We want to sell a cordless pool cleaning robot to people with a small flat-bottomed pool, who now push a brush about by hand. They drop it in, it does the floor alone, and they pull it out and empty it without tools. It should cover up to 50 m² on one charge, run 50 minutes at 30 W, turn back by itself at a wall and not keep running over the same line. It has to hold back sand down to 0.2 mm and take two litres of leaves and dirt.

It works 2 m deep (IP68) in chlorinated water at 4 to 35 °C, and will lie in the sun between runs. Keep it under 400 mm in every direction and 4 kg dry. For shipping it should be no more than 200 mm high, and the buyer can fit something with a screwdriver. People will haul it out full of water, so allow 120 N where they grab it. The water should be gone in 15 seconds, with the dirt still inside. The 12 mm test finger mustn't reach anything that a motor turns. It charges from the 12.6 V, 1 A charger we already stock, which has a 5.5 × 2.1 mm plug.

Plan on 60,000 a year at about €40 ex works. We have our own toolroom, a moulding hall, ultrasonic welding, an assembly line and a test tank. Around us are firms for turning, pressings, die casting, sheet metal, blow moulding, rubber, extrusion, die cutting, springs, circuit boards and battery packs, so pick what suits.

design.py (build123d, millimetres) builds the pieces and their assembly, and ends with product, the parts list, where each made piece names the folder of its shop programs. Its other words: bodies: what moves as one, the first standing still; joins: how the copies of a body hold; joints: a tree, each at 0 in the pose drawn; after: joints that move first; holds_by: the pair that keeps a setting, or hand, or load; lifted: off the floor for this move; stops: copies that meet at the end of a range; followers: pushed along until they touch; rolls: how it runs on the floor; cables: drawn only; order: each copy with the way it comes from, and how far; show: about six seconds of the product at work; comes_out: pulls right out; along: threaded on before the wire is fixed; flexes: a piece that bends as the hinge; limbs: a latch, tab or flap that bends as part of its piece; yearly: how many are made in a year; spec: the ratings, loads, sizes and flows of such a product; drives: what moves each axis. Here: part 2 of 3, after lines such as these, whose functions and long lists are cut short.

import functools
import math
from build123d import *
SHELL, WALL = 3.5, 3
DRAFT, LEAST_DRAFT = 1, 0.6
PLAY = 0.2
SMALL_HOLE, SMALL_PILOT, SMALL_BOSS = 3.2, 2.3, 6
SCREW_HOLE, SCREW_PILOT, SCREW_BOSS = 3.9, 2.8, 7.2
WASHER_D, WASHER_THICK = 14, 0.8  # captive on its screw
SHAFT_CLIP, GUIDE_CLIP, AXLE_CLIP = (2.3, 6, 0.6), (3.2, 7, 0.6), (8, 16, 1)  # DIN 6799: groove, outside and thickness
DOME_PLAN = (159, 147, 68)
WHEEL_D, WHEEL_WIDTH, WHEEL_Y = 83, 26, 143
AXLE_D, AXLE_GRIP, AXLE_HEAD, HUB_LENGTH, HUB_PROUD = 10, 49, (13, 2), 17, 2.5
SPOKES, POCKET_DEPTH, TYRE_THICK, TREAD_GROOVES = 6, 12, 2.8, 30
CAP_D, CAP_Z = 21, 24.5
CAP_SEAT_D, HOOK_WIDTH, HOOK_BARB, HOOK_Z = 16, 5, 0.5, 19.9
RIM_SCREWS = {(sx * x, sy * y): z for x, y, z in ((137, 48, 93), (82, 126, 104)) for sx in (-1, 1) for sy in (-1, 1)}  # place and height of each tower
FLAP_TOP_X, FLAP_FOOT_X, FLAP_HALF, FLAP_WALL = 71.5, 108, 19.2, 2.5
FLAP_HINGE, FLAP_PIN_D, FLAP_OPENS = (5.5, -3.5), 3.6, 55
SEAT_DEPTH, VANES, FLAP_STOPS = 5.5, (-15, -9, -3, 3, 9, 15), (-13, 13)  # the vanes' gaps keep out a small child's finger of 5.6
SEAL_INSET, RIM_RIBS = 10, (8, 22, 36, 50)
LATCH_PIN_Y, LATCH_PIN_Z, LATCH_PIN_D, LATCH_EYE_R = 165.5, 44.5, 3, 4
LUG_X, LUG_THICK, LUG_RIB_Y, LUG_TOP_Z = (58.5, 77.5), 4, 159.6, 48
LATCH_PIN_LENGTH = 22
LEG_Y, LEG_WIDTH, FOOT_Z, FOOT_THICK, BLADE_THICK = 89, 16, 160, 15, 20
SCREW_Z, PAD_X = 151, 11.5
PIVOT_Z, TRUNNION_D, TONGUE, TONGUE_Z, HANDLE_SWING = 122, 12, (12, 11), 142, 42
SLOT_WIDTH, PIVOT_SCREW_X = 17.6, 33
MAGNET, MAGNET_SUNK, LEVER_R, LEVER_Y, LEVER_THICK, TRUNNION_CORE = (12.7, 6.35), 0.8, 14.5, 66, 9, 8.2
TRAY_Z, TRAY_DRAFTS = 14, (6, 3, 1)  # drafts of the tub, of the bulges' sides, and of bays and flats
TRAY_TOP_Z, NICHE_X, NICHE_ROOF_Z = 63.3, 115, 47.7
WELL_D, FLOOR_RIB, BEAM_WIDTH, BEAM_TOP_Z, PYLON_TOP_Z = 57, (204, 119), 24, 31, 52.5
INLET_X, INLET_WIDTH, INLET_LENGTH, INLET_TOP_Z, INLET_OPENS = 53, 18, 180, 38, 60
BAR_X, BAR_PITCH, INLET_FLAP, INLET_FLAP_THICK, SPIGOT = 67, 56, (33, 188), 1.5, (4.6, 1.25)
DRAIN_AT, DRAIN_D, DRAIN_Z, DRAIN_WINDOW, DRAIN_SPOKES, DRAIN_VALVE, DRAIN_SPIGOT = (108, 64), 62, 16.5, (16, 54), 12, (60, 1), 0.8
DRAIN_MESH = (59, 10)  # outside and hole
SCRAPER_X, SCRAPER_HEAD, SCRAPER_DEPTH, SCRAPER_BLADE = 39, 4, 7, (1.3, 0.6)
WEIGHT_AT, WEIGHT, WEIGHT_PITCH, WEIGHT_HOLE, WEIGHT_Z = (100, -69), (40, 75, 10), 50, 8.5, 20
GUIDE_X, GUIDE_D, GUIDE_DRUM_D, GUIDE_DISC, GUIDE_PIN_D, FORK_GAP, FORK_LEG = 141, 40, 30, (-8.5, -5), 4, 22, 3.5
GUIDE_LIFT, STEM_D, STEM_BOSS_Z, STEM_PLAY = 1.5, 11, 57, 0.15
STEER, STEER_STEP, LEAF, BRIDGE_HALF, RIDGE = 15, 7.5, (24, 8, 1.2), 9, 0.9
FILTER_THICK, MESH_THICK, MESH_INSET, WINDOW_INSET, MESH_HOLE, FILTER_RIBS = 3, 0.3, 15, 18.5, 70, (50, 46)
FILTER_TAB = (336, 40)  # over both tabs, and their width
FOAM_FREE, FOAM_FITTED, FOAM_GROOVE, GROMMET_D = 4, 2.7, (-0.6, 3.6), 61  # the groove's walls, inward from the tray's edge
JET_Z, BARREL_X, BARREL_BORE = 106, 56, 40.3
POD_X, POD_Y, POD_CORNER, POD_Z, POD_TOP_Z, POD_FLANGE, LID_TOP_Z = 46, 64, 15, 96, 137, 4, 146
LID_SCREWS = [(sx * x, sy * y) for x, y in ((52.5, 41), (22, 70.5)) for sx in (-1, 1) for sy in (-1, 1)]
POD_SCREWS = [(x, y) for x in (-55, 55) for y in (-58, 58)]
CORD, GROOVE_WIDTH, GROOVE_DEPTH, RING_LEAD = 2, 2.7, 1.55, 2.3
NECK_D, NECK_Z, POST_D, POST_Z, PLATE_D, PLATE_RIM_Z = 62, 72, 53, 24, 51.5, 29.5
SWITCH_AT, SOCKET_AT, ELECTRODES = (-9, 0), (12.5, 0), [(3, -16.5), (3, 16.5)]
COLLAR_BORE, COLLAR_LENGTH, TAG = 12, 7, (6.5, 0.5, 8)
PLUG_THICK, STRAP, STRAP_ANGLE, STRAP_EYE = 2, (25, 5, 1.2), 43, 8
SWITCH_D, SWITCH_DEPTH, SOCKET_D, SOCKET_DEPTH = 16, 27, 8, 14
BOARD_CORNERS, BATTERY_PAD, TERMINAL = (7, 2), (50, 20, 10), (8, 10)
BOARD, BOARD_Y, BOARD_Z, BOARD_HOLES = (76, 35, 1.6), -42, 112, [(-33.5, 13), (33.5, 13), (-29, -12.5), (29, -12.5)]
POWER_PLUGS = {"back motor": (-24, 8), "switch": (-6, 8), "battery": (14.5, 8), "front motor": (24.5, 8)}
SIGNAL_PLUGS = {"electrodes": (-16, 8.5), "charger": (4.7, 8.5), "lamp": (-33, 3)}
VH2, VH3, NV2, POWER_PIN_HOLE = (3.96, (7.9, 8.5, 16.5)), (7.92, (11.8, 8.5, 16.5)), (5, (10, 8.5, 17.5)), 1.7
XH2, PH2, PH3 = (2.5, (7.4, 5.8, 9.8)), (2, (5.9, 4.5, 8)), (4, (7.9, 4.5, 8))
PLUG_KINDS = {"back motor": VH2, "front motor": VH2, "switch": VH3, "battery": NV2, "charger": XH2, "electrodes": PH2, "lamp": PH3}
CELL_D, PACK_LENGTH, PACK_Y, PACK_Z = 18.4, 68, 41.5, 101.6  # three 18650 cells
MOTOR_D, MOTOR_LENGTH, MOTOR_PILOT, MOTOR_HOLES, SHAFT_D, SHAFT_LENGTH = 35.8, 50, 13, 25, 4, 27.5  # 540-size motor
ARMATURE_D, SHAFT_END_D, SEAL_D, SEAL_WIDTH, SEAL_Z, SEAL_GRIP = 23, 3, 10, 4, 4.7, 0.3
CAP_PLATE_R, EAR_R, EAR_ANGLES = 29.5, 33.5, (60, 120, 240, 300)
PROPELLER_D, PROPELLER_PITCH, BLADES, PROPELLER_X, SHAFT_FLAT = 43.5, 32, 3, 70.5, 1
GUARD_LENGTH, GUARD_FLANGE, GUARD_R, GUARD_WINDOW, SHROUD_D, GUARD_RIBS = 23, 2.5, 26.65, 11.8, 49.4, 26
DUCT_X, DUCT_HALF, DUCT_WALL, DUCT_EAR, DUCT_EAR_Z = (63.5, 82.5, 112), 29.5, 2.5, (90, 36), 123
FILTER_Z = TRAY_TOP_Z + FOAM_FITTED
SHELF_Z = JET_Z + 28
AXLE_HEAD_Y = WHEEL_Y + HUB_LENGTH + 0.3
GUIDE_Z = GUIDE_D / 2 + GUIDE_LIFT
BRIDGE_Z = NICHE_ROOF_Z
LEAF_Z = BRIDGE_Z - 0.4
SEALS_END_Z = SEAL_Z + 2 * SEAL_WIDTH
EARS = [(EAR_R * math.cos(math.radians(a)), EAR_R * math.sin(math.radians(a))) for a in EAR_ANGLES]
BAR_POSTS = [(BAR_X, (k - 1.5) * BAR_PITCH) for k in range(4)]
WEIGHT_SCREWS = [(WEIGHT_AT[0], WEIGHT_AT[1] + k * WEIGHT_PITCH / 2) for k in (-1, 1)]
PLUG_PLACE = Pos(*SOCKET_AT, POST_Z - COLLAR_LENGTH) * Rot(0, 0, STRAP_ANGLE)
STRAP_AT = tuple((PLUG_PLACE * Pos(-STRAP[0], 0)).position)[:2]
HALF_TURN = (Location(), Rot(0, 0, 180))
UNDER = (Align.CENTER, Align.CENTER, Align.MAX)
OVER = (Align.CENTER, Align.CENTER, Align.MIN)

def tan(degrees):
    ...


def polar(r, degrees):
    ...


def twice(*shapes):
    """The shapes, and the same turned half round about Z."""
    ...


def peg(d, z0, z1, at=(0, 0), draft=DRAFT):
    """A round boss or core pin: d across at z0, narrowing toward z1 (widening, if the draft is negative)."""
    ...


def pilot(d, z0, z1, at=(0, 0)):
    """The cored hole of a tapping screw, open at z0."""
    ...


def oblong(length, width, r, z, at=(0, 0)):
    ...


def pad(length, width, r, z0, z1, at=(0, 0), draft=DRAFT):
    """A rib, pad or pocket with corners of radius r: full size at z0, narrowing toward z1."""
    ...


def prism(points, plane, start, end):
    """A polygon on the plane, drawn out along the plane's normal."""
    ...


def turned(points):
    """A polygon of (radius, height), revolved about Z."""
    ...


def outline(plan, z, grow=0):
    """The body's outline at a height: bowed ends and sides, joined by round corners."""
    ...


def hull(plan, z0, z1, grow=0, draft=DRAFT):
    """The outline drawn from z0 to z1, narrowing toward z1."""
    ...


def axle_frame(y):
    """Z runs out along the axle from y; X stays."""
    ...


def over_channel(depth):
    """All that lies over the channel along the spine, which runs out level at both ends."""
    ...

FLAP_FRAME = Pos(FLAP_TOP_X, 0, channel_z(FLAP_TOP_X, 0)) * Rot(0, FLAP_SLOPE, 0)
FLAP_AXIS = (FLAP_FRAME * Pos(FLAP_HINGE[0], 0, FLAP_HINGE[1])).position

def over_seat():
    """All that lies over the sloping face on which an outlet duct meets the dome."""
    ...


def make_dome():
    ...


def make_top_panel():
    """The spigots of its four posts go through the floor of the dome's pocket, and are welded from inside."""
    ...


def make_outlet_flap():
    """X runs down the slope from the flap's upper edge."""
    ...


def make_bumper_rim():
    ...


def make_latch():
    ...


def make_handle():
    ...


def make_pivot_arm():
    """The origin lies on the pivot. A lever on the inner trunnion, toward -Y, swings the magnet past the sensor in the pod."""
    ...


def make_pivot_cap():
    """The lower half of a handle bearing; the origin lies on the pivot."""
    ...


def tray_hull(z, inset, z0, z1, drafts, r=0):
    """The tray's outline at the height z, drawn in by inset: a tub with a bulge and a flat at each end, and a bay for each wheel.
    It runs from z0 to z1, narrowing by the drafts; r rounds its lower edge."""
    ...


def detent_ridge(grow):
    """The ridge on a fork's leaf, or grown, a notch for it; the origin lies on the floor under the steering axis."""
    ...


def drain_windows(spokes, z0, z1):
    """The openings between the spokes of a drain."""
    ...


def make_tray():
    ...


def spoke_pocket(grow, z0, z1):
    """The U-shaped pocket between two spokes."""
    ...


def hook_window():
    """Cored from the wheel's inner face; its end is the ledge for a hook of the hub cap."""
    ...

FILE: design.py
def make_wheel():
    """Z runs outward along the axle from the wheel's inner face."""
    r, w, seat, bore = WHEEL_D / 2 - TYRE_THICK, WHEEL_WIDTH, CAP_SEAT_D / 2, AXLE_D / 2 + 0.2
    hub_z = -HUB_PROUD
    with BuildPart() as wheel:
        with BuildSketch(Plane.XZ):
            Polygon((bore + 0.2, hub_z + 1.1), (bore + 1.3, hub_z), (bore + 2.8, hub_z), (bore + 3.1, HUB_LENGTH - 3), (CAP_D / 2, HUB_LENGTH - 2), (CAP_D / 2 + 0.1, w - 8), (r - 3.3, w - 4.5), (r - 2.9, 0),
                    (r - 0.4, 0), (r, w / 2), (r - 0.4, w), (r - 3, w), (r - 3.8, w - 1.5), (CAP_D / 2, w - 5), (CAP_D / 2 - 0.2, CAP_Z), (seat + 0.5, CAP_Z), (seat + 0.05, CAP_Z - 0.6),
                    (seat - 0.05, HUB_LENGTH), (bore, HUB_LENGTH), align=None)
        revolve(axis=Axis.Z)
        inside_rim = turned([(0, 8), (r - 2, 8), (r - 2, w - 3), (0, w - 8)])
        with PolarLocations(0, SPOKES):
            add(spoke_pocket(2.1, w + 1, w - POCKET_DEPTH - 2.5) & inside_rim)
            add(spoke_pocket(0, w + 1, w - POCKET_DEPTH) & peg(2 * r - 6.4, w + 1, w - POCKET_DEPTH, draft=0.6), mode=Mode.SUBTRACT)
        add(twice(hook_window()), mode=Mode.SUBTRACT)
    return wheel.part


def make_tyre():
    r, w, bed = WHEEL_D / 2, WHEEL_WIDTH, WHEEL_D / 2 - TYRE_THICK
    with BuildPart() as tyre:
        with BuildSketch(Plane.XZ) as section:
            Polygon((bed - 0.4, 0), (r - 0.5, 0), (r, w / 2), (r - 0.5, w), (bed - 0.4, w), (bed, w / 2), align=None)
            fillet([v for v in section.vertices() if abs(v.X - r + 0.5) < 0.01], 2.2)
        revolve(axis=Axis.Z)
        with PolarLocations(r + 0.4, TREAD_GROOVES, 6):
            add([pad(2.8, 2, 0, w + 1, w / 2 + 2, draft=2), pad(2.8, 2, 0, -1, w / 2 - 2, draft=2)], mode=Mode.SUBTRACT)
    return tyre.part


def make_hub_cap():
    """A rim centres it; two hooks hold it, and their sloping barbs let go when it is prised off."""
    seat, ledge = CAP_SEAT_D / 2 - 0.1, HOOK_Z - CAP_Z
    barb = CAP_SEAT_D / 2 + HOOK_BARB
    with BuildPart() as cap:
        with BuildSketch(Plane.XZ) as section:
            Polygon((0, 0.2), (seat - 1.1, 0), (seat - 1, -1.8), (seat - 0.1, -1.8), (seat, 0), (CAP_D / 2, 0), (CAP_D / 2, 1.8), (0, 2.2), align=None)
            fillet([v for v in section.vertices() if v.X > seat + 1 and v.Y > 1], 1.2)
        revolve(axis=Axis.Z)
        add(pad(2 * seat + 2, HOOK_WIDTH + 2, 0, 0, -3, draft=-DRAFT), mode=Mode.SUBTRACT)
        hook = [(seat - 1, 0.2), (seat - 0.8, ledge - 1.5), (seat - 0.1, ledge - 1.5), (barb, ledge - 0.6), (barb, ledge - 0.2), (seat, ledge), (seat, 0.2)]
        add(turned(hook) & pad(30, HOOK_WIDTH, 0, 0.2, ledge - 2))
    return cap.part


def make_guide_wheel():
    """Z runs along the pin from the middle of the fork."""
    r, drum, hub, bore = GUIDE_D / 2, GUIDE_DRUM_D / 2, FORK_GAP / 2 - 0.4, GUIDE_PIN_D / 2 + 0.15
    with BuildPart() as wheel:
        with BuildSketch(Plane.XZ) as section:
            Polygon((bore, sum(GUIDE_DISC) / 2), (bore + 0.05, -hub), (bore + 2, -hub), (bore + 2.1, GUIDE_DISC[0]), (r, GUIDE_DISC[0]), (r, GUIDE_DISC[1]), (drum, GUIDE_DISC[1]), (drum - 0.3, 9), (drum - 2.3, 9), (drum - 2.6, -5.5), (bore + 2.3, -5.5), (bore + 2, hub), (bore + 0.17, hub), align=None)
            fillet([v for v in section.vertices() if v.X > r - 1], 1.5)
        revolve(axis=Axis.Z)
    return wheel.part


def make_guide_fork():
    """The origin lies on the floor under the steering axis. Its bridge bears on the roof of the niche, and turns between two stops."""
    half = FORK_GAP / 2
    with BuildPart() as fork:
        with BuildSketch(Plane.XZ):
            with Locations((0, GUIDE_Z)):
                Circle(5)
            Polygon((-5, GUIDE_Z), (5, GUIDE_Z), (BRIDGE_HALF - 0.03, BRIDGE_Z - WALL), (BRIDGE_HALF, BRIDGE_Z), (-BRIDGE_HALF, BRIDGE_Z), (0.03 - BRIDGE_HALF, BRIDGE_Z - WALL), align=None)
        extrude(amount=half + FORK_LEG, both=True)
        add(pad(30, 2 * half + 0.2, 0, GUIDE_Z - 6, BRIDGE_Z - WALL, draft=0.6), mode=Mode.SUBTRACT)
        # A leaf clicks its ridge into the roof's notches; the stem
        add([pad(*LEAF[:2], 1.5, LEAF_Z, LEAF_Z - LEAF[2], (-LEAF[0] / 2, 0)), detent_ridge(0)])
        add(peg(STEM_D, BRIDGE_Z, STEM_BOSS_Z + STEM_PLAY, draft=0.5))
        chamfer(fork.edges().sort_by(Axis.Z)[-1], 0.5)
        add(pilot(SCREW_PILOT, STEM_BOSS_Z + 1, BRIDGE_Z - WALL), mode=Mode.SUBTRACT)
        with Locations((0, 0, GUIDE_Z)):
            Cylinder(GUIDE_PIN_D / 2 + 0.05, 40, rotation=(90, 0, 0), mode=Mode.SUBTRACT)
    return fork.part


def make_inlet_flap():
    """The origin lies under the middle of its bar; the free edge points to +X."""
    with BuildPart() as flap:
        with BuildSketch():
            with Locations((INLET_FLAP[0] / 2 - 5, 0)):
                RectangleRounded(*INLET_FLAP, 4)
            with GridLocations(0, BAR_PITCH, 1, len(BAR_POSTS)):
                Circle(SPIGOT[0] / 2 + 0.1, mode=Mode.SUBTRACT)
        extrude(amount=INLET_FLAP_THICK)
    return flap.part


def make_drain_valve():
    """Suction holds it on the drain's windows; the water in the lifted tray bends it open."""
    with BuildPart() as valve:
        with BuildSketch():
            Circle(DRAIN_VALVE[0] / 2)
            Circle(SCREW_BOSS / 2 + 0.1, mode=Mode.SUBTRACT)
        extrude(amount=DRAIN_VALVE[1])
    return valve.part


def make_drain_mesh():
    """The same cloth as the filter, so that the drains let out nothing that it has caught."""
    with BuildPart() as mesh:
        Cylinder(DRAIN_MESH[0] / 2, MESH_THICK, align=OVER)
        Hole(DRAIN_MESH[1] / 2)
    return mesh.part


def make_drain_screen():
    """Its spigot goes through tray and valve; the screw's washer seats on it, and squeezes the valve by a fifth."""
    foot = TRAY_Z - DRAIN_SPIGOT - DRAIN_Z
    with BuildPart() as screen:
        add([peg(DRAIN_D, 0, 2), peg(SCREW_BOSS, 0, 11.5), peg(SCREW_BOSS, 0, foot)])
        add([drain_windows(DRAIN_SPOKES // 2, 2, 0), pilot(SCREW_PILOT, foot, 10), make_drain_mesh()], mode=Mode.SUBTRACT)
    return screen.part


def make_flap_bar():
    """Its pins find the tray's posts and its spigots are welded on them, so that the flap is squeezed by a sixth and no more."""
    with BuildPart() as bar:
        with BuildSketch():
            RectangleRounded(8, INLET_FLAP[1] - 2, 2)
        extrude(amount=WALL, taper=DRAFT)
        with GridLocations(0, BAR_PITCH, 1, len(BAR_POSTS)):
            add([peg(SPIGOT[0], 0, -SPIGOT[1]), peg(SMALL_PILOT, 0, -SPIGOT[1] - 2.5, draft=3)])
            add(peg(2.4, WALL, 0.5, draft=3), mode=Mode.SUBTRACT)
    return bar.part


def scraper_section():
    """A thin blade that wipes the floor, under a head with three barbs, each 0.8 wider than the channel."""
    head, (root, tip) = SCRAPER_HEAD / 2, SCRAPER_BLADE
    barbs = [point for k in range(3) for point in ((head - 0.2, 1 + 2 * k), (head + 0.4, 1.2 + 2 * k))]
    right = [(tip / 2, -TRAY_Z), (root / 2, -1), (head + 0.1, 0), *barbs, (head - 0.6, SCRAPER_DEPTH)]
    return right + [(-x, y) for x, y in right[::-1]]


def make_scraper():
    """A soft profile along Z; its head points to +Y."""
    with BuildPart() as scraper:
        with BuildSketch():
            Polygon(*scraper_section(), align=None)
        extrude(amount=INLET_LENGTH / 2, both=True)
    return scraper.part


def make_sinking_weight():
    with BuildPart() as weight:
        Box(*WEIGHT, align=OVER)
        with GridLocations(0, WEIGHT_PITCH, 1, 2):
            Hole(WEIGHT_HOLE / 2)
    return weight.part


# ---------------------------------------------------------------- filter


def make_filter_mesh():
    with BuildPart() as mesh:
        extrude(Face(outline(DOME_PLAN, 0, -MESH_INSET)), MESH_THICK, dir=(0, 0, 1))
        Hole(MESH_HOLE / 2)
    return mesh.part


def tray_edge(inset, z0, z1, draft=DRAFT):
    """The outline of the tray's top edge, drawn in by inset at z0 and narrowing toward z1."""
    return tray_hull(TRAY_TOP_Z, inset, z0, z1, [draft] * 3)


def make_filter_frame():
    """The origin lies in the middle of its underside."""
    (outer, inner), inset, rib_top = FOAM_GROOVE, -SEAL_INSET - WALL, FILTER_THICK + 5
    with BuildPart() as frame:
        add([tray_edge(outer - 1.6, 0, FILTER_THICK), pad(*FILTER_TAB, 4, 0, FILTER_THICK, draft=LEAST_DRAFT)])
        # Two lips hold the foam seal, and the inner one centres the frame in the tray; a third centres the rim
        add(tray_edge(outer - 1.6, 0, 0.5 - FOAM_FITTED) - tray_edge(outer, 0, -FOAM_FITTED, -DRAFT))
        add(tray_edge(inner, 0, -7, TRAY_DRAFTS[0] + 1) - tray_edge(inner + 2.4, 0, -8, -DRAFT))
        add(hull(DOME_PLAN, FILTER_THICK, rib_top, inset - 0.3, 3) - hull(DOME_PLAN, FILTER_THICK, rib_top, inset - 2.5, -DRAFT))
        add(hull(DOME_PLAN, 0, FILTER_THICK, -WINDOW_INSET, -DRAFT), mode=Mode.SUBTRACT)
        grid = [pad(3, 300, 0, 0, rib_top, (k * FILTER_RIBS[0], 0), 3) for k in range(-2, 3)] + [pad(320, 3, 0, 0, rib_top, (0, k * FILTER_RIBS[1]), 3) for k in range(-2, 3)]
        add(grid[0].fuse(*grid[1:]) & hull(DOME_PLAN, 0, rib_top, inset - 1.5, 0))
        add(peg(MESH_HOLE + 4, -1, rib_top + 1, draft=-DRAFT), mode=Mode.SUBTRACT)
        add(peg(MESH_HOLE + 10, 0, FILTER_THICK))
        add(peg(GROMMET_D, 0, FILTER_THICK, draft=-DRAFT), mode=Mode.SUBTRACT)
        add(make_filter_mesh(), mode=Mode.SUBTRACT)
    return frame.part


def make_filter_seal():
    """Soft closed-cell foam, drawn at its free thickness. It seals on the tray's edge, takes up the latches' tolerance and keeps them loaded."""
    with BuildPart() as seal:
        add(tray_edge(FOAM_GROOVE[0] - 0.2, 0, FOAM_FREE, 0))
        add(tray_edge(FOAM_GROOVE[1] + 0.2, 0, FOAM_FREE, 0), mode=Mode.SUBTRACT)
    return seal.part


def make_post_seal():
    """A grommet in the filter frame: its lip wipes the power unit's post and its skirt plugs the tray's well, and neither limits how far the halves close."""
    hole, lip, skirt, top = GROMMET_D / 2 + 0.1, POST_D / 2 - 0.5, WELL_D / 2 + 0.3, FILTER_THICK
    with BuildPart() as seal:
        with BuildSketch(Plane.XZ):
            Polygon((lip, top - 0.8), (lip, top - 1.6), (hole - 1.7, top - 0.3), (hole - 1.7, 0), (skirt - 1.1, -3), (skirt - 1.6, -8.5), (skirt - 0.9, -8.5), (skirt, -6.5), (skirt, -2.2), (hole - 0.6, -1.2),
                    (hole + 2.4, -1.2), (hole + 2.4, 0), (hole, 0), (hole, top), (hole + 0.7, top), (hole + 0.7, top + 0.4), (hole - 0.3, top + 1.4), (hole - 1, top + 1.4), align=None)
        revolve(axis=Axis.Z)
    return seal.part


# ---------------------------------------------------------------- power unit


def jet_frame(x):
    """Z runs out along the propeller shaft from x."""
    return Pos(x, 0, JET_Z) * Rot(0, 90, 0)


def pod_box(grow, z0, z1, draft=DRAFT):
    """The pod's outline, measured from the middle of its seal."""
    return pad(2 * (POD_X + grow), 2 * (POD_Y + grow), POD_CORNER + grow, z0, z1, draft=draft)


def pod_flange(z0, z1):
    ears = [pad(12, 8, 3.5, z0, z1, (x - math.copysign(2, x), y)) if abs(x) > abs(y) else pad(8, 12, 3.5, z0, z1, (x, y - math.copysign(2, y))) for x, y in LID_SCREWS]
    return pod_box(4.5, z0, z1).fuse(*ears)


def barrel_mouth():
    """The bore for an end cap. Its mouth is wider than the O-ring, and leads it in at 20 degrees."""
    bore, seat = BARREL_BORE / 2, BARREL_BORE / 2 + GROOVE_DEPTH - 0.15
    return jet_frame(BARREL_X) * turned([(0, 0), (seat + RING_LEAD * tan(20), 0), (seat, -RING_LEAD), (seat, -RING_LEAD - GROOVE_WIDTH), (bore + 0.05, -RING_LEAD - GROOVE_WIDTH), (bore - 0.1, -15), (0, -15)])


@functools.cache
def make_pod_body():
    flange_z, floor_z = POD_TOP_Z - POD_FLANGE, POD_Z + WALL
    board_screws = [(x, y + BOARD_Y) for x, y in BOARD_HOLES]
    with BuildPart() as pod:
        add(pod_box(0, flange_z, POD_Z))
        fillet(pod.edges().group_by(Axis.Z)[0], 4)
        add(pod_flange(flange_z, POD_TOP_Z))
        add([pad(20, 10, 4.5, flange_z, POD_TOP_Z, (x - math.copysign(5, x), y)) for x, y in POD_SCREWS])
        add([peg(SMALL_BOSS + 0.2, flange_z, flange_z - 9.5, at) for at in LID_SCREWS])
        add(pod_box(-WALL, POD_TOP_Z, floor_z), mode=Mode.SUBTRACT)
        # Motor barrel with a collar and four screw bosses at each end
        add(jet_frame(-POD_X + 1) * peg(BARREL_BORE + 2 * WALL, 0, 2 * POD_X - 2, draft=0) & pad(200, 100, 0, 70, floor_z, draft=0))
        add(pad(2 * POD_X - 2, BARREL_BORE + 4.2, 0, JET_Z, floor_z - 1, draft=-DRAFT))
        collar = [peg(BARREL_BORE + 8.2, 0, POD_X - BARREL_X - 2, draft=-0.7)]
        collar += [peg(SMALL_BOSS + 0.4, 0, POD_X - BARREL_X - 2, at, -0.7) for at in EARS]
        collar += [Rot(0, 0, a) * pad(9, 2, 0, -1, POD_X - BARREL_X - 2, (27, 0), -0.7) for a in EAR_ANGLES]
        add(twice(*(jet_frame(BARREL_X) * part for part in collar)))
        # Post down through filter and tray, with a tongue for the switch plate
        tongue = PLATE_D / 2 - 1.6
        add(turned([(0, POST_Z + WALL), (tongue - 0.05, POST_Z + WALL), (tongue, PLATE_RIM_Z), (PLATE_D / 2, PLATE_RIM_Z), (POST_D / 2, NECK_Z), (NECK_D / 2 - 0.5, NECK_Z), (NECK_D / 2, floor_z), (0, floor_z)]))
        add([peg(SMALL_BOSS, BOARD_Z, floor_z - 1, at, -DRAFT) for at in board_screws])
        # Bed and end stops for the battery
        add([pad(1.8, 36, 0, PACK_Z, floor_z - 1, (x, PACK_Y), -DRAFT) for x in (-24, 24)])
        add([pad(1.6, 14, 0, PACK_Z + 10, floor_z - 1, (s * (PACK_LENGTH / 2 + 1.8), PACK_Y - 4), -DRAFT) for s in (-1, 1)])
        add([pad(14, 2, 0, PACK_Z + 15, floor_z - 1, (s * 28, PACK_Y - CELL_D - 1.9), -DRAFT) for s in (-1, 1)])
        trough = jet_frame(-POD_X + WALL + 0.6) * peg(BARREL_BORE, 0, 2 * (POD_X - WALL - 0.6), draft=0) & pad(200, 100, 0, 70, JET_Z, draft=0)
        add(trough, mode=Mode.SUBTRACT)
        add(twice(barrel_mouth()), mode=Mode.SUBTRACT)
        add(turned([(0, POST_Z + WALL), (POST_D / 2 - 3.7, POST_Z + WALL), (POST_D / 2 - 3, NECK_Z + WALL), (NECK_D / 2 - 3.5, NECK_Z + WALL), (NECK_D / 2 - 2.9, JET_Z + 1), (0, JET_Z + 1)]), mode=Mode.SUBTRACT)
        # Seal groove and holes
        add(pod_box(GROOVE_WIDTH / 2, POD_TOP_Z, POD_TOP_Z - GROOVE_DEPTH) - pod_box(-GROOVE_WIDTH / 2, POD_TOP_Z, POD_TOP_Z - GROOVE_DEPTH, -DRAFT), mode=Mode.SUBTRACT)
        holes = [pilot(SMALL_PILOT, POD_TOP_Z, POD_TOP_Z - 11.5, at) for at in LID_SCREWS] + [peg(SCREW_HOLE, POD_TOP_Z, flange_z, at, 0) for at in POD_SCREWS]
        holes += [pilot(SMALL_PILOT, BOARD_Z, floor_z, at) for at in board_screws] + twice(*(jet_frame(BARREL_X) * pilot(SMALL_PILOT, 0, -10, at) for at in EARS))
        add(holes, mode=Mode.SUBTRACT)
    return pod.part


def strap_hole():
    return pilot(SMALL_PILOT, POST_Z - COLLAR_LENGTH, POST_Z - COLLAR_LENGTH + 12.3, STRAP_AT)


def make_switch_plate():
    """Switch, socket and electrodes are fitted and wired on it on the bench; then its rim is welded to the post."""
    # The ultrasonic shear joint is drawn as welded, without its overlap
    r, inside, mouth = PLATE_D / 2, POST_Z + WALL, POST_Z - COLLAR_LENGTH
    with BuildPart() as plate:
        with BuildSketch(Plane.XZ):
            Polygon((0, POST_Z), (r - 1.55, POST_Z), (r - 0.05, POST_Z + 1.5), (r, PLATE_RIM_Z), (r - 1.2, PLATE_RIM_Z), (r - 1.55, PLATE_RIM_Z - 0.6), (r - 1.6, inside), (0, inside), align=None)
        revolve(axis=Axis.Z)
        # Collar for the socket's plug, and a blind boss for its strap
        add(peg(COLLAR_BORE + 3.6, POST_Z, mouth, SOCKET_AT) - peg(COLLAR_BORE, POST_Z, mouth, SOCKET_AT, -LEAST_DRAFT))
        add([peg(SMALL_BOSS + 0.2, POST_Z, mouth, STRAP_AT), peg(SMALL_BOSS, inside, inside + 4.3, STRAP_AT)])
        add([peg(d, POST_Z, inside, at, 0) for d, at in [(SWITCH_D + 0.2, SWITCH_AT), (SOCKET_D + 0.2, SOCKET_AT)] + [(SMALL_HOLE, at) for at in ELECTRODES]], mode=Mode.SUBTRACT)
        add(strap_hole(), mode=Mode.SUBTRACT)
    return plate.part


def make_pod_lid():
    with BuildPart() as lid:
        add(pod_box(-2.3, POD_TOP_Z, LID_TOP_Z, 2))
        fillet(lid.edges().group_by(Axis.Z)[-1], 3)
        add(pod_flange(POD_TOP_Z, POD_TOP_Z + WALL))
        add(pod_box(-WALL - PLAY, POD_TOP_Z, POD_TOP_Z - 2.5, 8))
        add(pod_box(-WALL - 2, POD_TOP_Z - 2.5, LID_TOP_Z - WALL, 2), mode=Mode.SUBTRACT)
        add([peg(SMALL_HOLE, POD_TOP_Z, POD_TOP_Z + WALL, at, 0) for at in LID_SCREWS], mode=Mode.SUBTRACT)
    return lid.part


def make_end_cap():
    """Carries a motor and two shaft seals; Z runs outward from the motor's face. The motor's pilot and the seals lie in one stepped bore."""
    can, nose, spigot, seal = MOTOR_D / 2 + 0.15, MOTOR_PILOT / 2 + 0.05, BARREL_BORE / 2 - 0.15, SEAL_D / 2 - 0.12
    end, tip, step = -RING_LEAD - GROOVE_WIDTH - 3.5, SEALS_END_Z + 1.3, spigot + GROOVE_DEPTH - 0.15
    with BuildPart() as cap:
        with BuildSketch(Plane.XZ):
            Polygon((nose + 0.3, 0), (can, 0), (can + 0.1, end), (spigot - 0.6, end), (spigot - 0.06, end + 1.2), (spigot, -RING_LEAD), (step, -RING_LEAD), (step + 0.05, 0),
                    (CAP_PLATE_R, 0), (CAP_PLATE_R - 0.05, WALL), (26.8, WALL), (26.6, WALL + 1.5), (25, WALL + 1.5), (24.9, WALL),
                    (8.8, WALL), (8.7, SEAL_Z + 1.5), (7.3, SEAL_Z + 2.5), (7.2, tip - 1.5), (5.7, tip), (SHAFT_D / 2 + 0.4, tip), (SHAFT_D / 2 + 0.4, SEALS_END_Z),
                    (seal, SEALS_END_Z), (seal, SEAL_Z + 0.7), (seal + 0.3, SEAL_Z), (nose, SEAL_Z), (nose + 0.02, 0.5), align=None)
        revolve(axis=Axis.Z)
        add([Rot(0, 0, a) * pad(12, 7.4, 3.5, 0, WALL, (EAR_R - 2.3, 0)) for a in EAR_ANGLES])
        with Locations(*EARS, (0, MOTOR_HOLES / 2), (0, -MOTOR_HOLES / 2)):
            Hole(SMALL_HOLE / 2)
    return cap.part


def make_guard():
    """A ring of windows, too narrow for a small child's finger, and the propeller's shroud with its bell mouth; Z runs outward from the end cap."""
    shroud, head, bell = SHROUD_D / 2, GUARD_FLANGE + GUARD_WINDOW, GUARD_R - 0.45
    with BuildPart() as guard:
        with BuildSketch(Plane.XZ):
            Polygon((GUARD_R + 0.45, 0), (CAP_PLATE_R, 0), (CAP_PLATE_R - 0.05, GUARD_FLANGE), (GUARD_R + 0.4, GUARD_FLANGE), align=None)
            with BuildLine():
                Polyline((shroud, head), (bell, head), (bell - 0.05, head + 1.5), (shroud - 0.1, head + 2.6), (shroud - 0.2, GUARD_LENGTH - 0.6), (shroud - 0.7, GUARD_LENGTH),
                         (shroud - 2.15, GUARD_LENGTH), (shroud - 2.05, head + 2.2))
                RadiusArc((shroud - 2.05, head + 2.2), (shroud, head), -2.3)
            make_face()
        revolve(axis=Axis.Z)
        add([Rot(0, 0, a) * pad(9.4, 7.4, 2.5, 0, GUARD_FLANGE, (EAR_R - 1, 0)) for a in EAR_ANGLES])
        with PolarLocations(0, GUARD_RIBS):
            add([pad(2.7, 1.6, 0, GUARD_FLANGE, head + 1.4, (GUARD_R + 0.6, 0), LEAST_DRAFT), pad(2, 1.3, 0, head + 0.6, GUARD_FLANGE + 0.5, (GUARD_R - 0.8, 0), LEAST_DRAFT)])
        with Locations(*EARS):
            Hole(SMALL_HOLE / 2)
    return guard.part


BLADE_Z, BLADE_TWIST, BLADE_SECTOR, HUB_D, HUB_TOP = -1, 130, 19, 8.4, 11
SHAFT_CLIP_Z = PROPELLER_X - BARREL_X + HUB_TOP + 0.2


def helical_slab(sector, r, z):
    """A sector of the propeller's disc, screwed up along its pitch."""
    section = Wire([Edge.make_line((*polar(2.5, 0), z), (*polar(r, 0), z)), Edge.make_three_point_arc(*((*polar(r, a), z) for a in (0, sector / 2, sector))),
                    Edge.make_line((*polar(r, sector), z), (*polar(2.5, sector), z)), Edge.make_three_point_arc(*((*polar(2.5, a), z) for a in (sector, sector / 2, 0)))])
    return Solid.extrude_linear_with_rotation(Face(section), (0, 0, z), (0, 0, PROPELLER_PITCH * BLADE_TWIST / 360), BLADE_TWIST)


def make_propeller():
    """Its pitch loads the motor to its rated 45 mN m at 4300 rpm, for 2.1 l/s and a jet of 3.7 N, before the losses in guard and vanes."""
    r = PROPELLER_D / 2
    with BuildSketch() as petal:
        with BuildLine():
            Polyline(polar(r, 33), polar(3.2, 40), polar(3.2, 78), polar(3.2, 116), polar(r, 123))
            ThreePointArc(polar(r, 123), polar(r, 78), polar(r, 33))
        make_face()
        fillet([v for v in petal.vertices() if math.hypot(v.X, v.Y) > r - 1], 6)
    with BuildPart() as propeller:
        add(peg(HUB_D, 0, HUB_TOP, draft=0.7))
        fillet(propeller.edges().sort_by(Axis.Z)[-1], 1)
        with PolarLocations(0, BLADES):
            add(helical_slab(BLADE_SECTOR, r + 1, BLADE_Z) & Solid.extrude(petal.face(), (0, 0, 20)))
        # Bore with a flat, which carries the torque; the hub lies between the flat's shoulder and a clip
        with BuildSketch():
            Circle(SHAFT_END_D / 2 + 0.13)
            with Locations((SHAFT_FLAT + 0.14, 0)):
                Rectangle(2, 4, align=(Align.MIN, Align.CENTER), mode=Mode.SUBTRACT)
        extrude(amount=HUB_TOP, taper=LEAST_DRAFT, mode=Mode.SUBTRACT)
    return propeller.part


def duct_body(depth):
    """The elbow from a propeller up to its flap: its outside (depth 0) or its room."""
    back, mouth, front = DUCT_X
    lean = 0.5 if depth else -0.5
    rows = [(JET_Z, -0.4, 22), (DUCT_EAR_Z, 0, 7), (165, lean, 7 + lean)]
    sections = [oblong(front - back + 2 * (g - depth), 2 * (DUCT_HALF + g - depth), r - depth, z, ((back + front) / 2, 0)) for z, g, r in rows]
    half = Face(sections[0]) & pad(200, 40, 0, 0, 200, (100, 20), 0)
    bowl = Solid.revolve(half.face(), -180, Axis((0, 0, JET_Z), (1, 0, 0)))
    shelf_z = SHELF_Z + depth * 1.08
    return Solid.make_loft(sections, ruled=True).fuse(bowl) - prism([(mouth + depth * 1.35, 60), (mouth + depth, shelf_z), (mouth + depth - 30, shelf_z + 12), (mouth - 30, 60)], Plane.XZ, -50, 50)

def make_outlet_duct():
    back, mouth, front = DUCT_X
    with BuildPart() as duct:
        add(duct_body(0))
        add([pad(11, 13, 4, DUCT_EAR_Z, DUCT_EAR_Z + WALL, (DUCT_EAR[0], s * (DUCT_EAR[1] - 2))) for s in (-1, 1)])
        add(jet_frame(mouth) * turned([(SHROUD_D / 2 + 0.1, 0), (SHROUD_D / 2 + 2.2, 0), (SHROUD_D / 2 + 2.1, -4), (SHROUD_D / 2 + 0.8, -4), (SHROUD_D / 2 + 0.2, -3)]))
        add(duct_body(DUCT_WALL), mode=Mode.SUBTRACT)
        # Vanes straighten the jet and keep fingers from the propeller; the flap shuts on them
        vanes = [pad(front - mouth, 1.1, 0, 148, JET_Z - DUCT_HALF, ((front + mouth) / 2 + 1.5, y), -LEAST_DRAFT) for y in VANES]
        # Two ribs stop the open flap by its upper edge
        opened = Pos(FLAP_AXIS) * Rot(0, -FLAP_OPENS, 0) * Pos(-FLAP_AXIS) * over_channel(FLAP_WALL + 0.02)
        stops = [pad(10, 2.4, 0, 160, SHELF_Z, (back + 7, y), -LEAST_DRAFT) - opened for y in FLAP_STOPS]
        add([rib & duct_body(DUCT_WALL / 2) for rib in vanes + stops])
        add(over_seat(), mode=Mode.SUBTRACT)
        add(jet_frame(mouth) * peg(SHROUD_D - 4.2, -1, DUCT_WALL + 0.8, draft=LEAST_DRAFT), mode=Mode.SUBTRACT)
        add([peg(SCREW_HOLE, DUCT_EAR_Z, DUCT_EAR_Z + WALL, (DUCT_EAR[0], s * DUCT_EAR[1]), 0) for s in (-1, 1)], mode=Mode.SUBTRACT)
    return duct.part


def make_socket_plug():
    """Shuts the collar round the charging socket, and hangs on its strap when it is out; Z points into the collar."""
    length, width, thick = STRAP
    with BuildPart() as plug:
        with BuildSketch():
            Circle(8.5)
            with Locations((7, 0)):
                SlotCenterToCenter(4, 7)
            with Locations((-length, 0)):
                Circle(STRAP_EYE / 2)
                Circle(SMALL_HOLE / 2 + 0.2, mode=Mode.SUBTRACT)
        extrude(amount=-PLUG_THICK)
        with Locations((-length / 2, 0)):
            Box(length - STRAP_EYE / 2, width, thick, align=UNDER)
        # A short sealing land, so that little air is shut in, and four ribs that grip beyond it
        r = COLLAR_BORE / 2
        add(turned([(0, 0), (r + 0.7, 0), (r + 0.7, 1), (r - 0.2, 1.6), (r - 0.3, 4.6), (3.5, 4.6), (3.4, 1), (0, 1)]))
        with PolarLocations(0, 4, 45):
            add(prism([(r - 1, 0.5), (r + 0.65, 0.5), (r + 0.55, 3.8), (r - 0.4, 4.5), (r - 1, 4.5)], Plane.XZ, -0.9, 0.9))
    return plug.part


def make_control_board():
    with BuildPart() as board:
        with BuildSketch() as shape:
            Rectangle(*BOARD[:2])
            fillet(shape.vertices().group_by(Axis.Y)[0], BOARD_CORNERS[0])
            fillet(shape.vertices().group_by(Axis.Y)[-1], BOARD_CORNERS[1])
            with Locations(*BOARD_HOLES):
                Circle(SMALL_HOLE / 2, mode=Mode.SUBTRACT)
            for plug, at in POWER_PLUGS.items():
                with Locations(at), GridLocations(PLUG_KINDS[plug][0], 0, 2, 1):
                    Circle(POWER_PIN_HOLE / 2, mode=Mode.SUBTRACT)
        extrude(amount=BOARD[2])
    return board.part


def make_battery_pad():
    with BuildPart() as cushion:
        with BuildSketch():
            RectangleRounded(*BATTERY_PAD[:2], 3)
        extrude(amount=BATTERY_PAD[2])
    return cushion.part


# ---------------------------------------------------------------- bought parts


def pan_screw(d, length, head_d, head_height, pointed=True):
    with BuildPart() as screw:
        tip = [(0.1 * d, -length), (d / 2, 0.8 * d - length)] if pointed else [(0.38 * d, -length), (d / 2, 0.12 * d - length)]
        with BuildSketch(Plane.XZ) as section:
            Polygon((0, -length), *tip, (d / 2, 0), (head_d / 2, 0), (head_d / 2, head_height), (0, head_height), align=None)
            fillet(section.vertices().group_by(Axis.Y)[-1].sort_by(Axis.X)[-1], head_height / 2)
        revolve(axis=Axis.Z)
        with Locations((0, 0, head_height)):
            Box(d, d / 4, head_height * 0.6, align=UNDER, mode=Mode.SUBTRACT)
            Box(d / 4, d, head_height * 0.6, align=UNDER, mode=Mode.SUBTRACT)
    return screw.part


def washer_screw():
    """Its washer bears on z = 0."""
    with BuildPart() as screw:
        add(Pos(0, 0, WASHER_THICK) * pan_screw(3.5, 13, 6.6, 2.9))
        Cylinder(WASHER_D / 2, WASHER_THICK, align=OVER)
    return screw.part


def ring(bore, outside, height):
    with BuildPart() as part:
        Cylinder(outside / 2, height, align=OVER)
        Hole(bore / 2)
    return part.part


def nut(d, flats, height):
    with BuildPart() as part:
        with BuildSketch():
            RegularPolygon(flats / 2, 6, major_radius=False, rotation=30)
            Circle(d / 2, mode=Mode.SUBTRACT)
        extrude(amount=height)
    return part.part


def lock_nut():
    with BuildPart() as part:
        add(nut(3, 5.5, 2.4))
        with Locations((0, 0, 2.4)):
            add(turned([(1.5, 0), (2.6, 0), (2.6, 1.2), (2.2, 1.6), (1.5, 1.6)]))
    return part.part


def clevis_pin(d, grip, head, clip):
    """Its head bears on z = 0; the groove for its clip begins at the end of the grip."""
    (head_d, high), (groove, _, thick) = head, clip
    r, neck = d / 2 - 0.02, -grip - thick - 0.05
    end = -grip - thick - 2
    with BuildPart() as pin:
        add(turned([(0, high), (head_d / 2 - 0.3, high), (head_d / 2, high - 0.3), (head_d / 2, 0), (r, 0), (r, -grip), (groove / 2, -grip), (groove / 2, neck), (r, neck), (r, end + 0.7), (r - 0.5, end), (0, end)]))
    return pin.part


def knurled_pin(d, length, knurl):
    """Driven in toward -Z until its end lies at z = 0; the knurl stands proud at that end."""
    r = d / 2 - 0.02  # the knurl is drawn plain
    with BuildPart() as pin:
        add(turned([(0, 0), (r, 0), (r + 0.12, -0.3), (r + 0.12, 0.4 - knurl), (r, -knurl), (r, 1 - length), (r - 0.5, -length), (0, -length)]))
    return pin.part


def e_clip(groove, outside, thick):
    """Its mouth opens toward +X."""
    with BuildPart() as clip:
        add(ring(groove, outside, thick))
        Box(outside, 0.85 * groove, 2 * thick, align=(Align.MIN, Align.CENTER, Align.MIN), mode=Mode.SUBTRACT)
    return clip.part


def make_magnet():
    with BuildPart() as magnet:
        Cylinder(MAGNET[0] / 2, MAGNET[1], align=OVER)
        fillet(magnet.edges().filter_by(GeomType.CIRCLE), 0.5)
    return magnet.part


def make_ring_terminal():
    """Its barrel stands upright toward +Y, clear of the nut's spanner."""
    reach, thick, height = TAG
    with BuildPart() as tag:
        with BuildSketch():
            Circle(2.9)
            Rectangle(2.4, reach, align=(Align.CENTER, Align.MIN))
            Circle(SMALL_HOLE / 2, mode=Mode.SUBTRACT)
        extrude(amount=thick)
        with Locations((0, reach)):
            Cylinder(1.3, height, align=OVER)
    return tag.part


def make_motor_can():
    with BuildPart() as can:
        Cylinder(MOTOR_D / 2, MOTOR_LENGTH, align=UNDER)
        fillet(can.edges().filter_by(GeomType.CIRCLE), 1)
        add([peg(MOTOR_PILOT, 0, 4.5, draft=0), peg(MOTOR_PILOT, -MOTOR_LENGTH, -MOTOR_LENGTH - 4.5, draft=0)])
        with Locations(*((-TERMINAL[1], s * TERMINAL[0], -MOTOR_LENGTH) for s in (-1, 1))):
            Box(4, 0.6, 4.5, align=UNDER)
        add([peg(3, 0, -4.5, (0, s * MOTOR_HOLES / 2), 0) for s in (-1, 1)] + [peg(SHAFT_D + 0.06, 4.5, -MOTOR_LENGTH - 3, draft=0), peg(ARMATURE_D + 1, -5, -45, draft=0)], mode=Mode.SUBTRACT)
    return can.part


def make_motor_rotor():
    """Flat and groove lie on the shaft's thin end, which passes the seals' lips without touching; a cone leads them onto their track."""
    hub = PROPELLER_X - BARREL_X
    with BuildPart() as rotor:
        add([peg(ARMATURE_D, -5.2, -35, draft=0), peg(8, -35, -44.8, draft=0)])
        add(turned([(0, -MOTOR_LENGTH - 2.9), (SHAFT_D / 2, -MOTOR_LENGTH - 2.9), (SHAFT_D / 2, hub - 2.1), (SHAFT_END_D / 2, hub - 0.3), (SHAFT_END_D / 2, SHAFT_LENGTH - 0.3),
                    (SHAFT_END_D / 2 - 0.3, SHAFT_LENGTH), (0, SHAFT_LENGTH)]))
        add(Pos(0, 0, SHAFT_CLIP_Z - 0.025) * ring(SHAFT_CLIP[0], 4, SHAFT_CLIP[2] + 0.05), mode=Mode.SUBTRACT)
        with Locations((SHAFT_FLAT, 0, hub)):
            Box(2, 4, SHAFT_LENGTH, align=(Align.MIN, Align.CENTER, Align.MIN), mode=Mode.SUBTRACT)
    return rotor.part


def make_shaft_seal():
    """Its lip points to the water, toward +Z. The room between the two on each shaft is packed with grease."""
    r = SHAFT_D / 2
    with BuildPart() as seal:
        add(turned([(r + 0.6, 0), (SEAL_D / 2, 0), (SEAL_D / 2, SEAL_WIDTH), (SEAL_D / 2 - 0.9, SEAL_WIDTH), (SEAL_D / 2 - 0.9, 1.2), (r + 1.2, 1.2), (r + 0.9, 3.4), (r + 0.2, 3.4), (r - SEAL_GRIP, 2.6)]))
    return seal.part


def make_o_ring():
    """Drawn free; the end cap's spigot stretches it by a fortieth."""
    with BuildPart() as seal:
        Torus((39 + CORD) / 2, CORD / 2)
    return seal.part


def make_lid_seal():
    with BuildPart() as seal:
        with BuildSketch(Plane.XZ):
            with Locations((POD_X, 0)):
                Circle(CORD / 2)
        sweep(path=oblong(2 * POD_X, 2 * POD_Y, POD_CORNER, 0))
    return seal.part


def make_battery():
    with BuildPart() as pack:
        with BuildSketch(Plane.YZ):
            Polygon((-CELL_D / 2, CELL_D / 2), (CELL_D / 2, CELL_D / 2), (0, CELL_D / 2 + polar(CELL_D, 60)[1]), align=None)
            offset(amount=CELL_D / 2)
        extrude(amount=PACK_LENGTH / 2, both=True)
        fillet([edge for face in pack.faces().filter_by(Axis.X) for edge in face.edges()], 2)
    return pack.part


def make_switch():
    """The panel's face lies at z = 0, the body below it."""
    with BuildPart() as switch:
        add(turned([(0, 3), (5.8, 3), (6, 2), (8, 2), (9, 1), (9, 0), (SWITCH_D / 2, 0), (SWITCH_D / 2, -12), (7, -12), (7, -SWITCH_DEPTH + 5), (0, -SWITCH_DEPTH + 5)]))
        with Locations((3.5, 0, 5 - SWITCH_DEPTH), (-3.5, 0, 5 - SWITCH_DEPTH), (0, 4.5, 5 - SWITCH_DEPTH), (0, -4.5, 5 - SWITCH_DEPTH)):
            Box(2.8, 0.6, 5, align=UNDER)
    return switch.part


def make_socket():
    with BuildPart() as socket:
        add(turned([(0, 1), (1, 1), (1, -7), (2.85, -7), (2.85, 2), (5, 2), (5, 0), (SOCKET_D / 2, 0), (SOCKET_D / 2, -9), (3.25, -9), (3.25, -10), (0, -10)]))
        with Locations((2, 0, -10), (-2, 0, -10)):
            Box(0.6, 2, SOCKET_DEPTH - 10, align=UNDER)
    return socket.part


def connector(kind):
    """A board header with its keyed plug latched in."""
    _, (length, width, height) = kind
    with BuildPart() as plug:
        Box(length, width, height * 0.6, align=OVER)
        with Locations((0, 0, height * 0.6)):
            Box(length - 0.8, width - 1.8, height * 0.4, align=OVER)
            with Locations((0, 0.9 - width / 2, 0)):
                Box(length / 2, 1.6, height * 0.25, align=OVER)
    return plug.part


def make_sachet():
    with BuildPart() as sachet:
        Box(20, 30, 5, align=UNDER)
        fillet(sachet.edges(), 1.5)
    return sachet.part


def upward(x, y, z):
    """Where a screw sits that is driven in from below."""
    return Pos(x, y, z) * Rot(180, 0, 0)


PIVOT_CAP_SCREWS = [(x, y) for y in (LEG_Y, -LEG_Y) for x in (-PIVOT_SCREW_X, PIVOT_SCREW_X)]
GUIDE_GRIP, GUIDE_HEAD = 29.5, (6, 1)
LATCH_PINS = [Pos(s * (LUG_X[1] + LUG_THICK / 2 - 0.3), LATCH_PIN_Y, LATCH_PIN_Z) * Rot(0, s * 90, 0) for s in (1, -1)]
GUIDE_PIN = Pos(GUIDE_X, GUIDE_GRIP / 2 - 0.15, GUIDE_Z) * Rot(-90, 0, 0) * Rot(0, 0, -90)
AXLE = axle_frame(AXLE_HEAD_Y) * Rot(0, 0, 90)
TAGS = [Pos(*at, POST_Z + WALL) * turn for at, turn in zip(ELECTRODES, HALF_TURN)]
BOARD_TOP_Z = BOARD_Z + BOARD[2]
HEADERS = {plug: (x, y + BOARD_Y, BOARD_TOP_Z) for plug, (x, y) in (POWER_PLUGS | SIGNAL_PLUGS).items()}

if __name__ == "__main__":
    small_screw, (screw, handle_screw), wide_screw = pan_screw(2.9, 13, 5.5, 2.4), (pan_screw(3.5, length, 6.6, 2.9) for length in (13, 19)), washer_screw()
    motor_screw, electrode = pan_screw(3, 6, 5.6, 2.4, False), pan_screw(3, 10, 5.6, 2.4, False)
    power_connector, terminal = connector(VH2), make_ring_terminal()
    latch_pin, shaft_seal = knurled_pin(LATCH_PIN_D, LATCH_PIN_LENGTH, LUG_THICK - 0.5), make_shaft_seal()
    assembly = Compound(children=[
        make_tray(),  # Tray-1
        *twice(Pos(*WEIGHT_AT, WEIGHT_Z) * make_sinking_weight()),  # Sinking weight
        *twice(*(Pos(*at, WEIGHT_Z + WEIGHT[2]) * wide_screw for at in WEIGHT_SCREWS)),  # Weight screw
        *twice(Pos(BAR_X, 0, INLET_TOP_Z) * Rot(0, 0, 180) * make_inlet_flap()),  # Inlet flap
        *twice(Pos(BAR_X, 0, INLET_TOP_Z + SPIGOT[1]) * make_flap_bar()),  # Flap bar
        *twice(Pos(*DRAIN_AT, DRAIN_Z) * make_drain_screen()),  # Drain screen
        *twice(Pos(*DRAIN_AT, DRAIN_Z) * make_drain_mesh()),  # Drain mesh
        *twice(upward(*DRAIN_AT, TRAY_Z) * make_drain_valve()),  # Drain valve
        *twice(upward(*DRAIN_AT, TRAY_Z - DRAIN_SPIGOT) * wide_screw),  # Drain screw
        *twice(Pos(SCRAPER_X, 0, TRAY_Z) * Rot(90, 0, 0) * make_scraper()),  # Scraper
        *twice(axle_frame(WHEEL_Y) * make_wheel()),  # Wheel
        *twice(axle_frame(WHEEL_Y) * make_tyre()),  # Tyre
        *twice(AXLE * clevis_pin(AXLE_D, AXLE_GRIP, AXLE_HEAD, AXLE_CLIP)),  # Axle
        *twice(AXLE * Pos(0, 0, -AXLE_GRIP - AXLE_CLIP[2] - 0.025) * e_clip(*AXLE_CLIP)),  # Axle clip
        *twice(axle_frame(WHEEL_Y + CAP_Z) * make_hub_cap()),  # Hub cap
        *twice(Pos(GUIDE_X, 0, 0) * make_guide_fork()),  # Guide fork
        *twice(Pos(GUIDE_X, 0, GUIDE_Z) * Rot(-90, 0, 0) * make_guide_wheel()),  # Guide wheel
        *twice(GUIDE_PIN * clevis_pin(GUIDE_PIN_D, GUIDE_GRIP, GUIDE_HEAD, GUIDE_CLIP)),  # Guide pin
        *twice(GUIDE_PIN * Pos(0, 0, -GUIDE_GRIP - GUIDE_CLIP[2] - 0.025) * e_clip(*GUIDE_CLIP)),  # Guide clip
        *twice(Pos(GUIDE_X, 0, STEM_BOSS_Z + STEM_PLAY) * wide_screw),  # Fork screw
        *twice(make_latch()),  # Latch
        *twice(*(place * latch_pin for place in LATCH_PINS)),  # Latch pin
        Pos(0, 0, FILTER_Z) * make_filter_frame(),  # Filter frame-1
        Pos(0, 0, FILTER_Z) * make_filter_mesh(),  # Filter mesh-1
        Pos(0, 0, FILTER_Z - FOAM_FREE) * make_filter_seal(),  # Filter seal-1
        Pos(0, 0, FILTER_Z) * make_post_seal(),  # Post seal-1
        make_bumper_rim(),  # Bumper rim-1
        *[upward(*at, z - WALL) * screw for at, z in RIM_SCREWS.items()],  # Rim screw
        make_dome(),  # Dome-1
        make_top_panel(),  # Top panel-1
        *twice(FLAP_FRAME * make_outlet_flap()),  # Outlet flap
        *twice(make_outlet_duct()),  # Outlet duct
        *twice(*(upward(DUCT_EAR[0], s * DUCT_EAR[1], DUCT_EAR_Z) * screw for s in (-1, 1))),  # Duct screw
        make_handle(),  # Handle-1
        *twice(Pos(0, LEG_Y, PIVOT_Z) * make_pivot_arm()),  # Pivot arm
        *twice(Pos(-LEG_WIDTH / 2, LEG_Y, SCREW_Z) * Rot(0, -90, 0) * handle_screw),  # Handle screw
        Pos(0, -LEVER_Y - MAGNET_SUNK, PIVOT_Z - LEVER_R) * Rot(90, 0, 0) * make_magnet(),  # Magnet-1
        *twice(Pos(0, LEG_Y, PIVOT_Z) * make_pivot_cap()),  # Pivot cap
        *[upward(*at, PIVOT_Z - WALL) * screw for at in PIVOT_CAP_SCREWS],  # Pivot screw
        make_pod_body(),  # Pod body-1
        *[upward(*at, POD_TOP_Z - POD_FLANGE) * screw for at in POD_SCREWS],  # Pod screw
        Pos(0, 0, POD_TOP_Z - GROOVE_DEPTH / 2) * make_lid_seal(),  # Lid seal-1
        make_pod_lid(),  # Pod lid-1
        *[Pos(*at, POD_TOP_Z + WALL) * small_screw for at in LID_SCREWS],  # Lid screw
        *twice(jet_frame(BARREL_X) * make_end_cap()),  # End cap
        *twice(jet_frame(BARREL_X - RING_LEAD - GROOVE_WIDTH / 2) * make_o_ring()),  # Cap seal
        *twice(*(jet_frame(BARREL_X + SEALS_END_Z - k * SEAL_WIDTH) * shaft_seal for k in (1, 2))),  # Shaft seal
        *twice(jet_frame(BARREL_X) * make_motor_can()),  # Motor
        *twice(jet_frame(BARREL_X) * make_motor_rotor()),  # Motor rotor
        *twice(*(jet_frame(BARREL_X + WALL) * Pos(0, s * MOTOR_HOLES / 2) * motor_screw for s in (-1, 1))),  # Motor screw
        *twice(jet_frame(PROPELLER_X) * make_propeller()),  # Propeller
        *twice(jet_frame(BARREL_X + SHAFT_CLIP_Z) * e_clip(*SHAFT_CLIP)),  # Propeller clip
        *twice(jet_frame(BARREL_X + WALL) * make_guard()),  # Guard
        *twice(*(jet_frame(BARREL_X + WALL + GUARD_FLANGE) * Pos(*at) * small_screw for at in EARS)),  # Guard screw
        Pos(0, PACK_Y, PACK_Z) * make_battery(),  # Battery-1
        Pos(0, PACK_Y, LID_TOP_Z - WALL - BATTERY_PAD[2]) * make_battery_pad(),  # Battery pad-1
        Pos(-27, 2, LID_TOP_Z - WALL) * make_sachet(),  # Desiccant-1
        Pos(0, BOARD_Y, BOARD_Z) * make_control_board(),  # Control board-1
        *[Pos(x, y + BOARD_Y, BOARD_TOP_Z) * small_screw for x, y in BOARD_HOLES],  # Board screw
        *[Pos(*HEADERS[plug]) * power_connector for plug in ("back motor", "front motor")],  # Power connector
        Pos(*HEADERS["switch"]) * connector(VH3),  # Switch connector-1
        Pos(*HEADERS["battery"]) * connector(NV2),  # Battery connector-1
        Pos(*HEADERS["charger"]) * connector(XH2),  # Signal connector-1
        Pos(*HEADERS["electrodes"]) * connector(PH2),  # Electrode connector-1
        Pos(*HEADERS["lamp"]) * connector(PH3),  # Lamp connector-1
        make_switch_plate(),  # Switch plate-1
        upward(*SWITCH_AT, POST_Z) * make_switch(),  # Power switch-1
        Pos(*SWITCH_AT, POST_Z + WALL) * nut(SWITCH_D, 19, 3),  # Switch nut-1
        upward(*SOCKET_AT, POST_Z) * make_socket(),  # Charging socket-1
        Pos(*SOCKET_AT, POST_Z + WALL) * nut(SOCKET_D, 13, 4),  # Socket nut-1
        PLUG_PLACE * make_socket_plug(),  # Socket plug-1
        upward(*STRAP_AT, POST_Z - COLLAR_LENGTH - PLUG_THICK) * small_screw,  # Strap screw-1
        *[upward(*at, POST_Z) * electrode for at in ELECTRODES],  # Electrode
        *[place * terminal for place in TAGS],  # Ring terminal
        *[Pos(*at, POST_Z + WALL + TAG[1]) * lock_nut() for at in ELECTRODES],  # Electrode nut
    ])


def copies(name, count, first=1):
    return [f"{name}-{k}" for k in range(first, first + count)]


def made(name, material, finish, **more):
    return {name: {"folder": name.lower().replace(" ", "_"), "material": material, "finish": finish, **more}}


def bought(names, what, finish="stainless steel", material="stainless steel 316", **more):
    return {name: {"bought": what, "finish": finish, "material": material, **more} for name in names}


def thread(male, d, pitch, z0, z1, at=(0, 0)):
    return {"male": male, "d": d, "pitch": pitch, "from": [*at, z0], "to": [*at, z1]}


def put(names, way, travel=40, **more):
    return {"put": [names] if isinstance(names, str) else names, "from": list(way), "travel": travel, **more}


def wire(d, colour, *points):
    """A lead through points, each a place or a place with its heading."""
    return {"d": d, "finish": f"{colour} rubber", "through": [["top", list(p[:3]), *([list(p[3])] if len(p) > 3 else [])] for p in points]}


def pole(plug, side):
    """Where a lead enters its plug on the board."""
    (span, size), (x, y, z) = PLUG_KINDS[plug], HEADERS[plug]
    return x + side * span / 2, y, z + size[2]


UP, DOWN = (0, 0, 1), (0, 0, -1)
POLES = ((-1, "red"), (1, "black"))
SIDES = ((1, 1, "left"), (2, -1, "right"))
ENDS = ((1, 1, "front"), (2, -1, "back"))
BLUE, GREY, BLACK, PALE = "#3cc8f0 plastic", "#2a343b plastic", "#141617 plastic", "#dfe3d5 plastic"
MOTOR = "540 brushed DC motor 12 V 30 W, 4300 rpm at 45 mN m, with stepped, flatted and grooved stainless shaft and suppression capacitors"
TOP_LIFT = 120
CONNECTORS = [*copies("Power connector", 2), "Switch connector-1", "Battery connector-1", "Signal connector-1", "Electrode connector-1", "Lamp connector-1"]


def riser(d, colour, start, lane_x, plug, side):
    """A lead from the foot of the post, up beside the motors and over into its plug."""
    end = pole(plug, side)
    return wire(d, colour, (*start, UP), (lane_x * 0.9, -16, 72), (lane_x, -21.5, 100, UP), (lane_x, -21.5, 128, UP), ((lane_x + end[0]) / 2, (end[1] - 21.5) / 2, 137), (*end, DOWN))


def motor_lead(way, name, side, colour):
    start, x, y = pole(f"{name} motor", side), way * (BARREL_X - MOTOR_LENGTH - 3), -way * side * TERMINAL[0]
    return wire(1.8, colour, (*start, UP), (start[0] - way * 2, start[1] + 8, 138), (x + way * 5, y - 7, 136), (x, y, JET_Z + TERMINAL[1] + 2, DOWN))


def drive_unit(k, way, name):
    out, back = (way, 0, 0), (-way, 0, 0)
    return {"group": f"{name} drive", "steps": [
        {"put": [f"End cap-{k}"]}, *[put(seal, back) for seal in copies("Shaft seal", 2, 2 * k - 1)], put([f"Motor-{k}", f"Motor rotor-{k}"], back), put(copies("Motor screw", 2, 2 * k - 1), out),
        put(f"Cap seal-{k}", back, 70), put(f"Propeller-{k}", out), put(f"Propeller clip-{k}", UP)]}


def guide_unit(k, way, name):
    return {"group": f"{name} guide", "steps": [
        {"put": [f"Guide fork-{k}"]}, put(f"Guide wheel-{k}", DOWN), put(f"Guide pin-{k}", (0, way, 0)), put(f"Guide clip-{k}", DOWN)]}


product = {
    "name": "Cordless underwater pool floor cleaning robot",
    "yearly": 60000,
    "pieces": {
        **made("Tray", "ASA", GREY), **made("Bumper rim", "ASA", GREY), **made("Dome", "ASA", BLUE), **made("Top panel", "ASA", "#2b2f35 plastic"),
        **made("Outlet flap", "ASA", BLUE), **made("Outlet duct", "ABS", BLUE), **made("Latch", "ASA", GREY),
        **made("Handle", "PP", GREY), **made("Pivot arm", "PP-GF30", GREY), **made("Pivot cap", "ABS", GREY),
        **made("Wheel", "PP", BLACK), **made("Tyre", "TPE", "#1d2122 rubber"), **made("Hub cap", "PP", GREY), **made("Guide fork", "ASA", BLACK), **made("Guide wheel", "acetal (POM)", BLACK),
        **made("Inlet flap", "silicone", "white rubber"), **made("Flap bar", "ASA", GREY), **made("Scraper", "TPE", "black rubber"), **made("Sinking weight", "stainless steel 304", "stainless steel"),
        **made("Drain valve", "silicone", "black rubber"), **made("Drain screen", "PP", BLACK), **made("Drain mesh", "fabric", "white fabric"),
        **made("Filter frame", "PP", BLACK), **made("Filter mesh", "fabric", "white fabric"), **made("Filter seal", "foam", "black foam"), **made("Post seal", "silicone", "black rubber"),
        **made("Pod body", "PBT-GF30", PALE), **made("Pod lid", "PBT-GF30", PALE), **made("Switch plate", "PBT-GF30", PALE), **made("End cap", "PBT-GF30", PALE), **made("Guard", "PC", "clear"),
        **made("Propeller", "PP-GF30", "#d9c98a plastic"), **made("Socket plug", "silicone", "black rubber"), **made("Battery pad", "foam", "black foam"),
        **made("Control board", "FR4", "green plastic"),
        **bought(["Lid screw", "Guard screw", "Board screw", "Strap screw"], "TAPPING 2.9x13"),
        **bought(["Rim screw", "Duct screw", "Pivot screw", "Pod screw"], "TAPPING 3.5x13"), **bought(["Handle screw"], "TAPPING 3.5x19"),
        **bought(["Weight screw", "Drain screw", "Fork screw"], "pan head tapping screw 3.5 x 13 with captive washer 14 x 0.8", grams=2.3, threads=[thread(True, 3.5, -1.575, 0, WASHER_THICK - 13)]),
        **bought(["Axle"], "grooved clevis pin 10 x 52", grams=34), **bought(["Guide pin"], "grooved clevis pin 4 x 32", grams=3.3), **bought(["Latch pin"], "knurled pin 3 x 22", grams=1.2),
        **bought(["Axle clip"], "DIN6799 8"), **bought(["Guide clip"], "DIN6799 3.2"), **bought(["Propeller clip"], "DIN6799 2.3"),
        **bought(["Motor screw"], "sealing pan head screw M3 x 6 with O-ring and thread lock", grams=0.7, threads=[thread(True, 3, 0.5, 0, -6)]),
        **bought(["Electrode"], "sealing pan head screw M3 x 10 with O-ring", grams=0.9, threads=[thread(True, 3, 0.5, 0, -10)]),
        **bought(["Ring terminal"], "ring terminal M3, angled, crimped", "tinned brass", "brass", grams=0.4),
        **bought(["Electrode nut"], "ISO10511 M3"), **bought(["Socket nut"], "ISO4035 M8x1"),
        # Only the right arm has a magnet; either pole may face the pod, since the controller reads how far the field falls as the lever swings away
        **bought(["Magnet"], "NdFeB disc magnet, axial, sealed in a waterproof plastic shell 12.7 x 6.35", "black plastic", "neodymium", grams=3),
        **bought(["Lid seal"], "O-ring 130 x 2", "red rubber", "silicone", grams=1.5), **bought(["Cap seal"], "ORING 39x2", "black rubber", "rubber EPDM"),
        **bought(["Shaft seal"], "rotary shaft lip seal 4 x 10 x 4", "black rubber", "rubber FKM", grams=0.6),
        **bought(["Motor"], MOTOR, "zinc steel", "steel", grams=115, threads=[thread(False, 3, 0.5, 0, -4.5, (0, s * MOTOR_HOLES / 2)) for s in (-1, 1)]),
        **bought(["Motor rotor"], MOTOR, grams=60),  # only the shaft is stainless; the armature is iron and copper
        **bought(["Battery"], "lithium-ion pack 11.1 V 2.6 Ah, three 18650 cells with protection board and thermistor", "#2f62c4 plastic", "PVC", grams=150),  # only its sleeve is PVC
        **bought(["Desiccant"], "silica gel sachet 2 g, self-adhesive", "white plastic", "paper", grams=2),
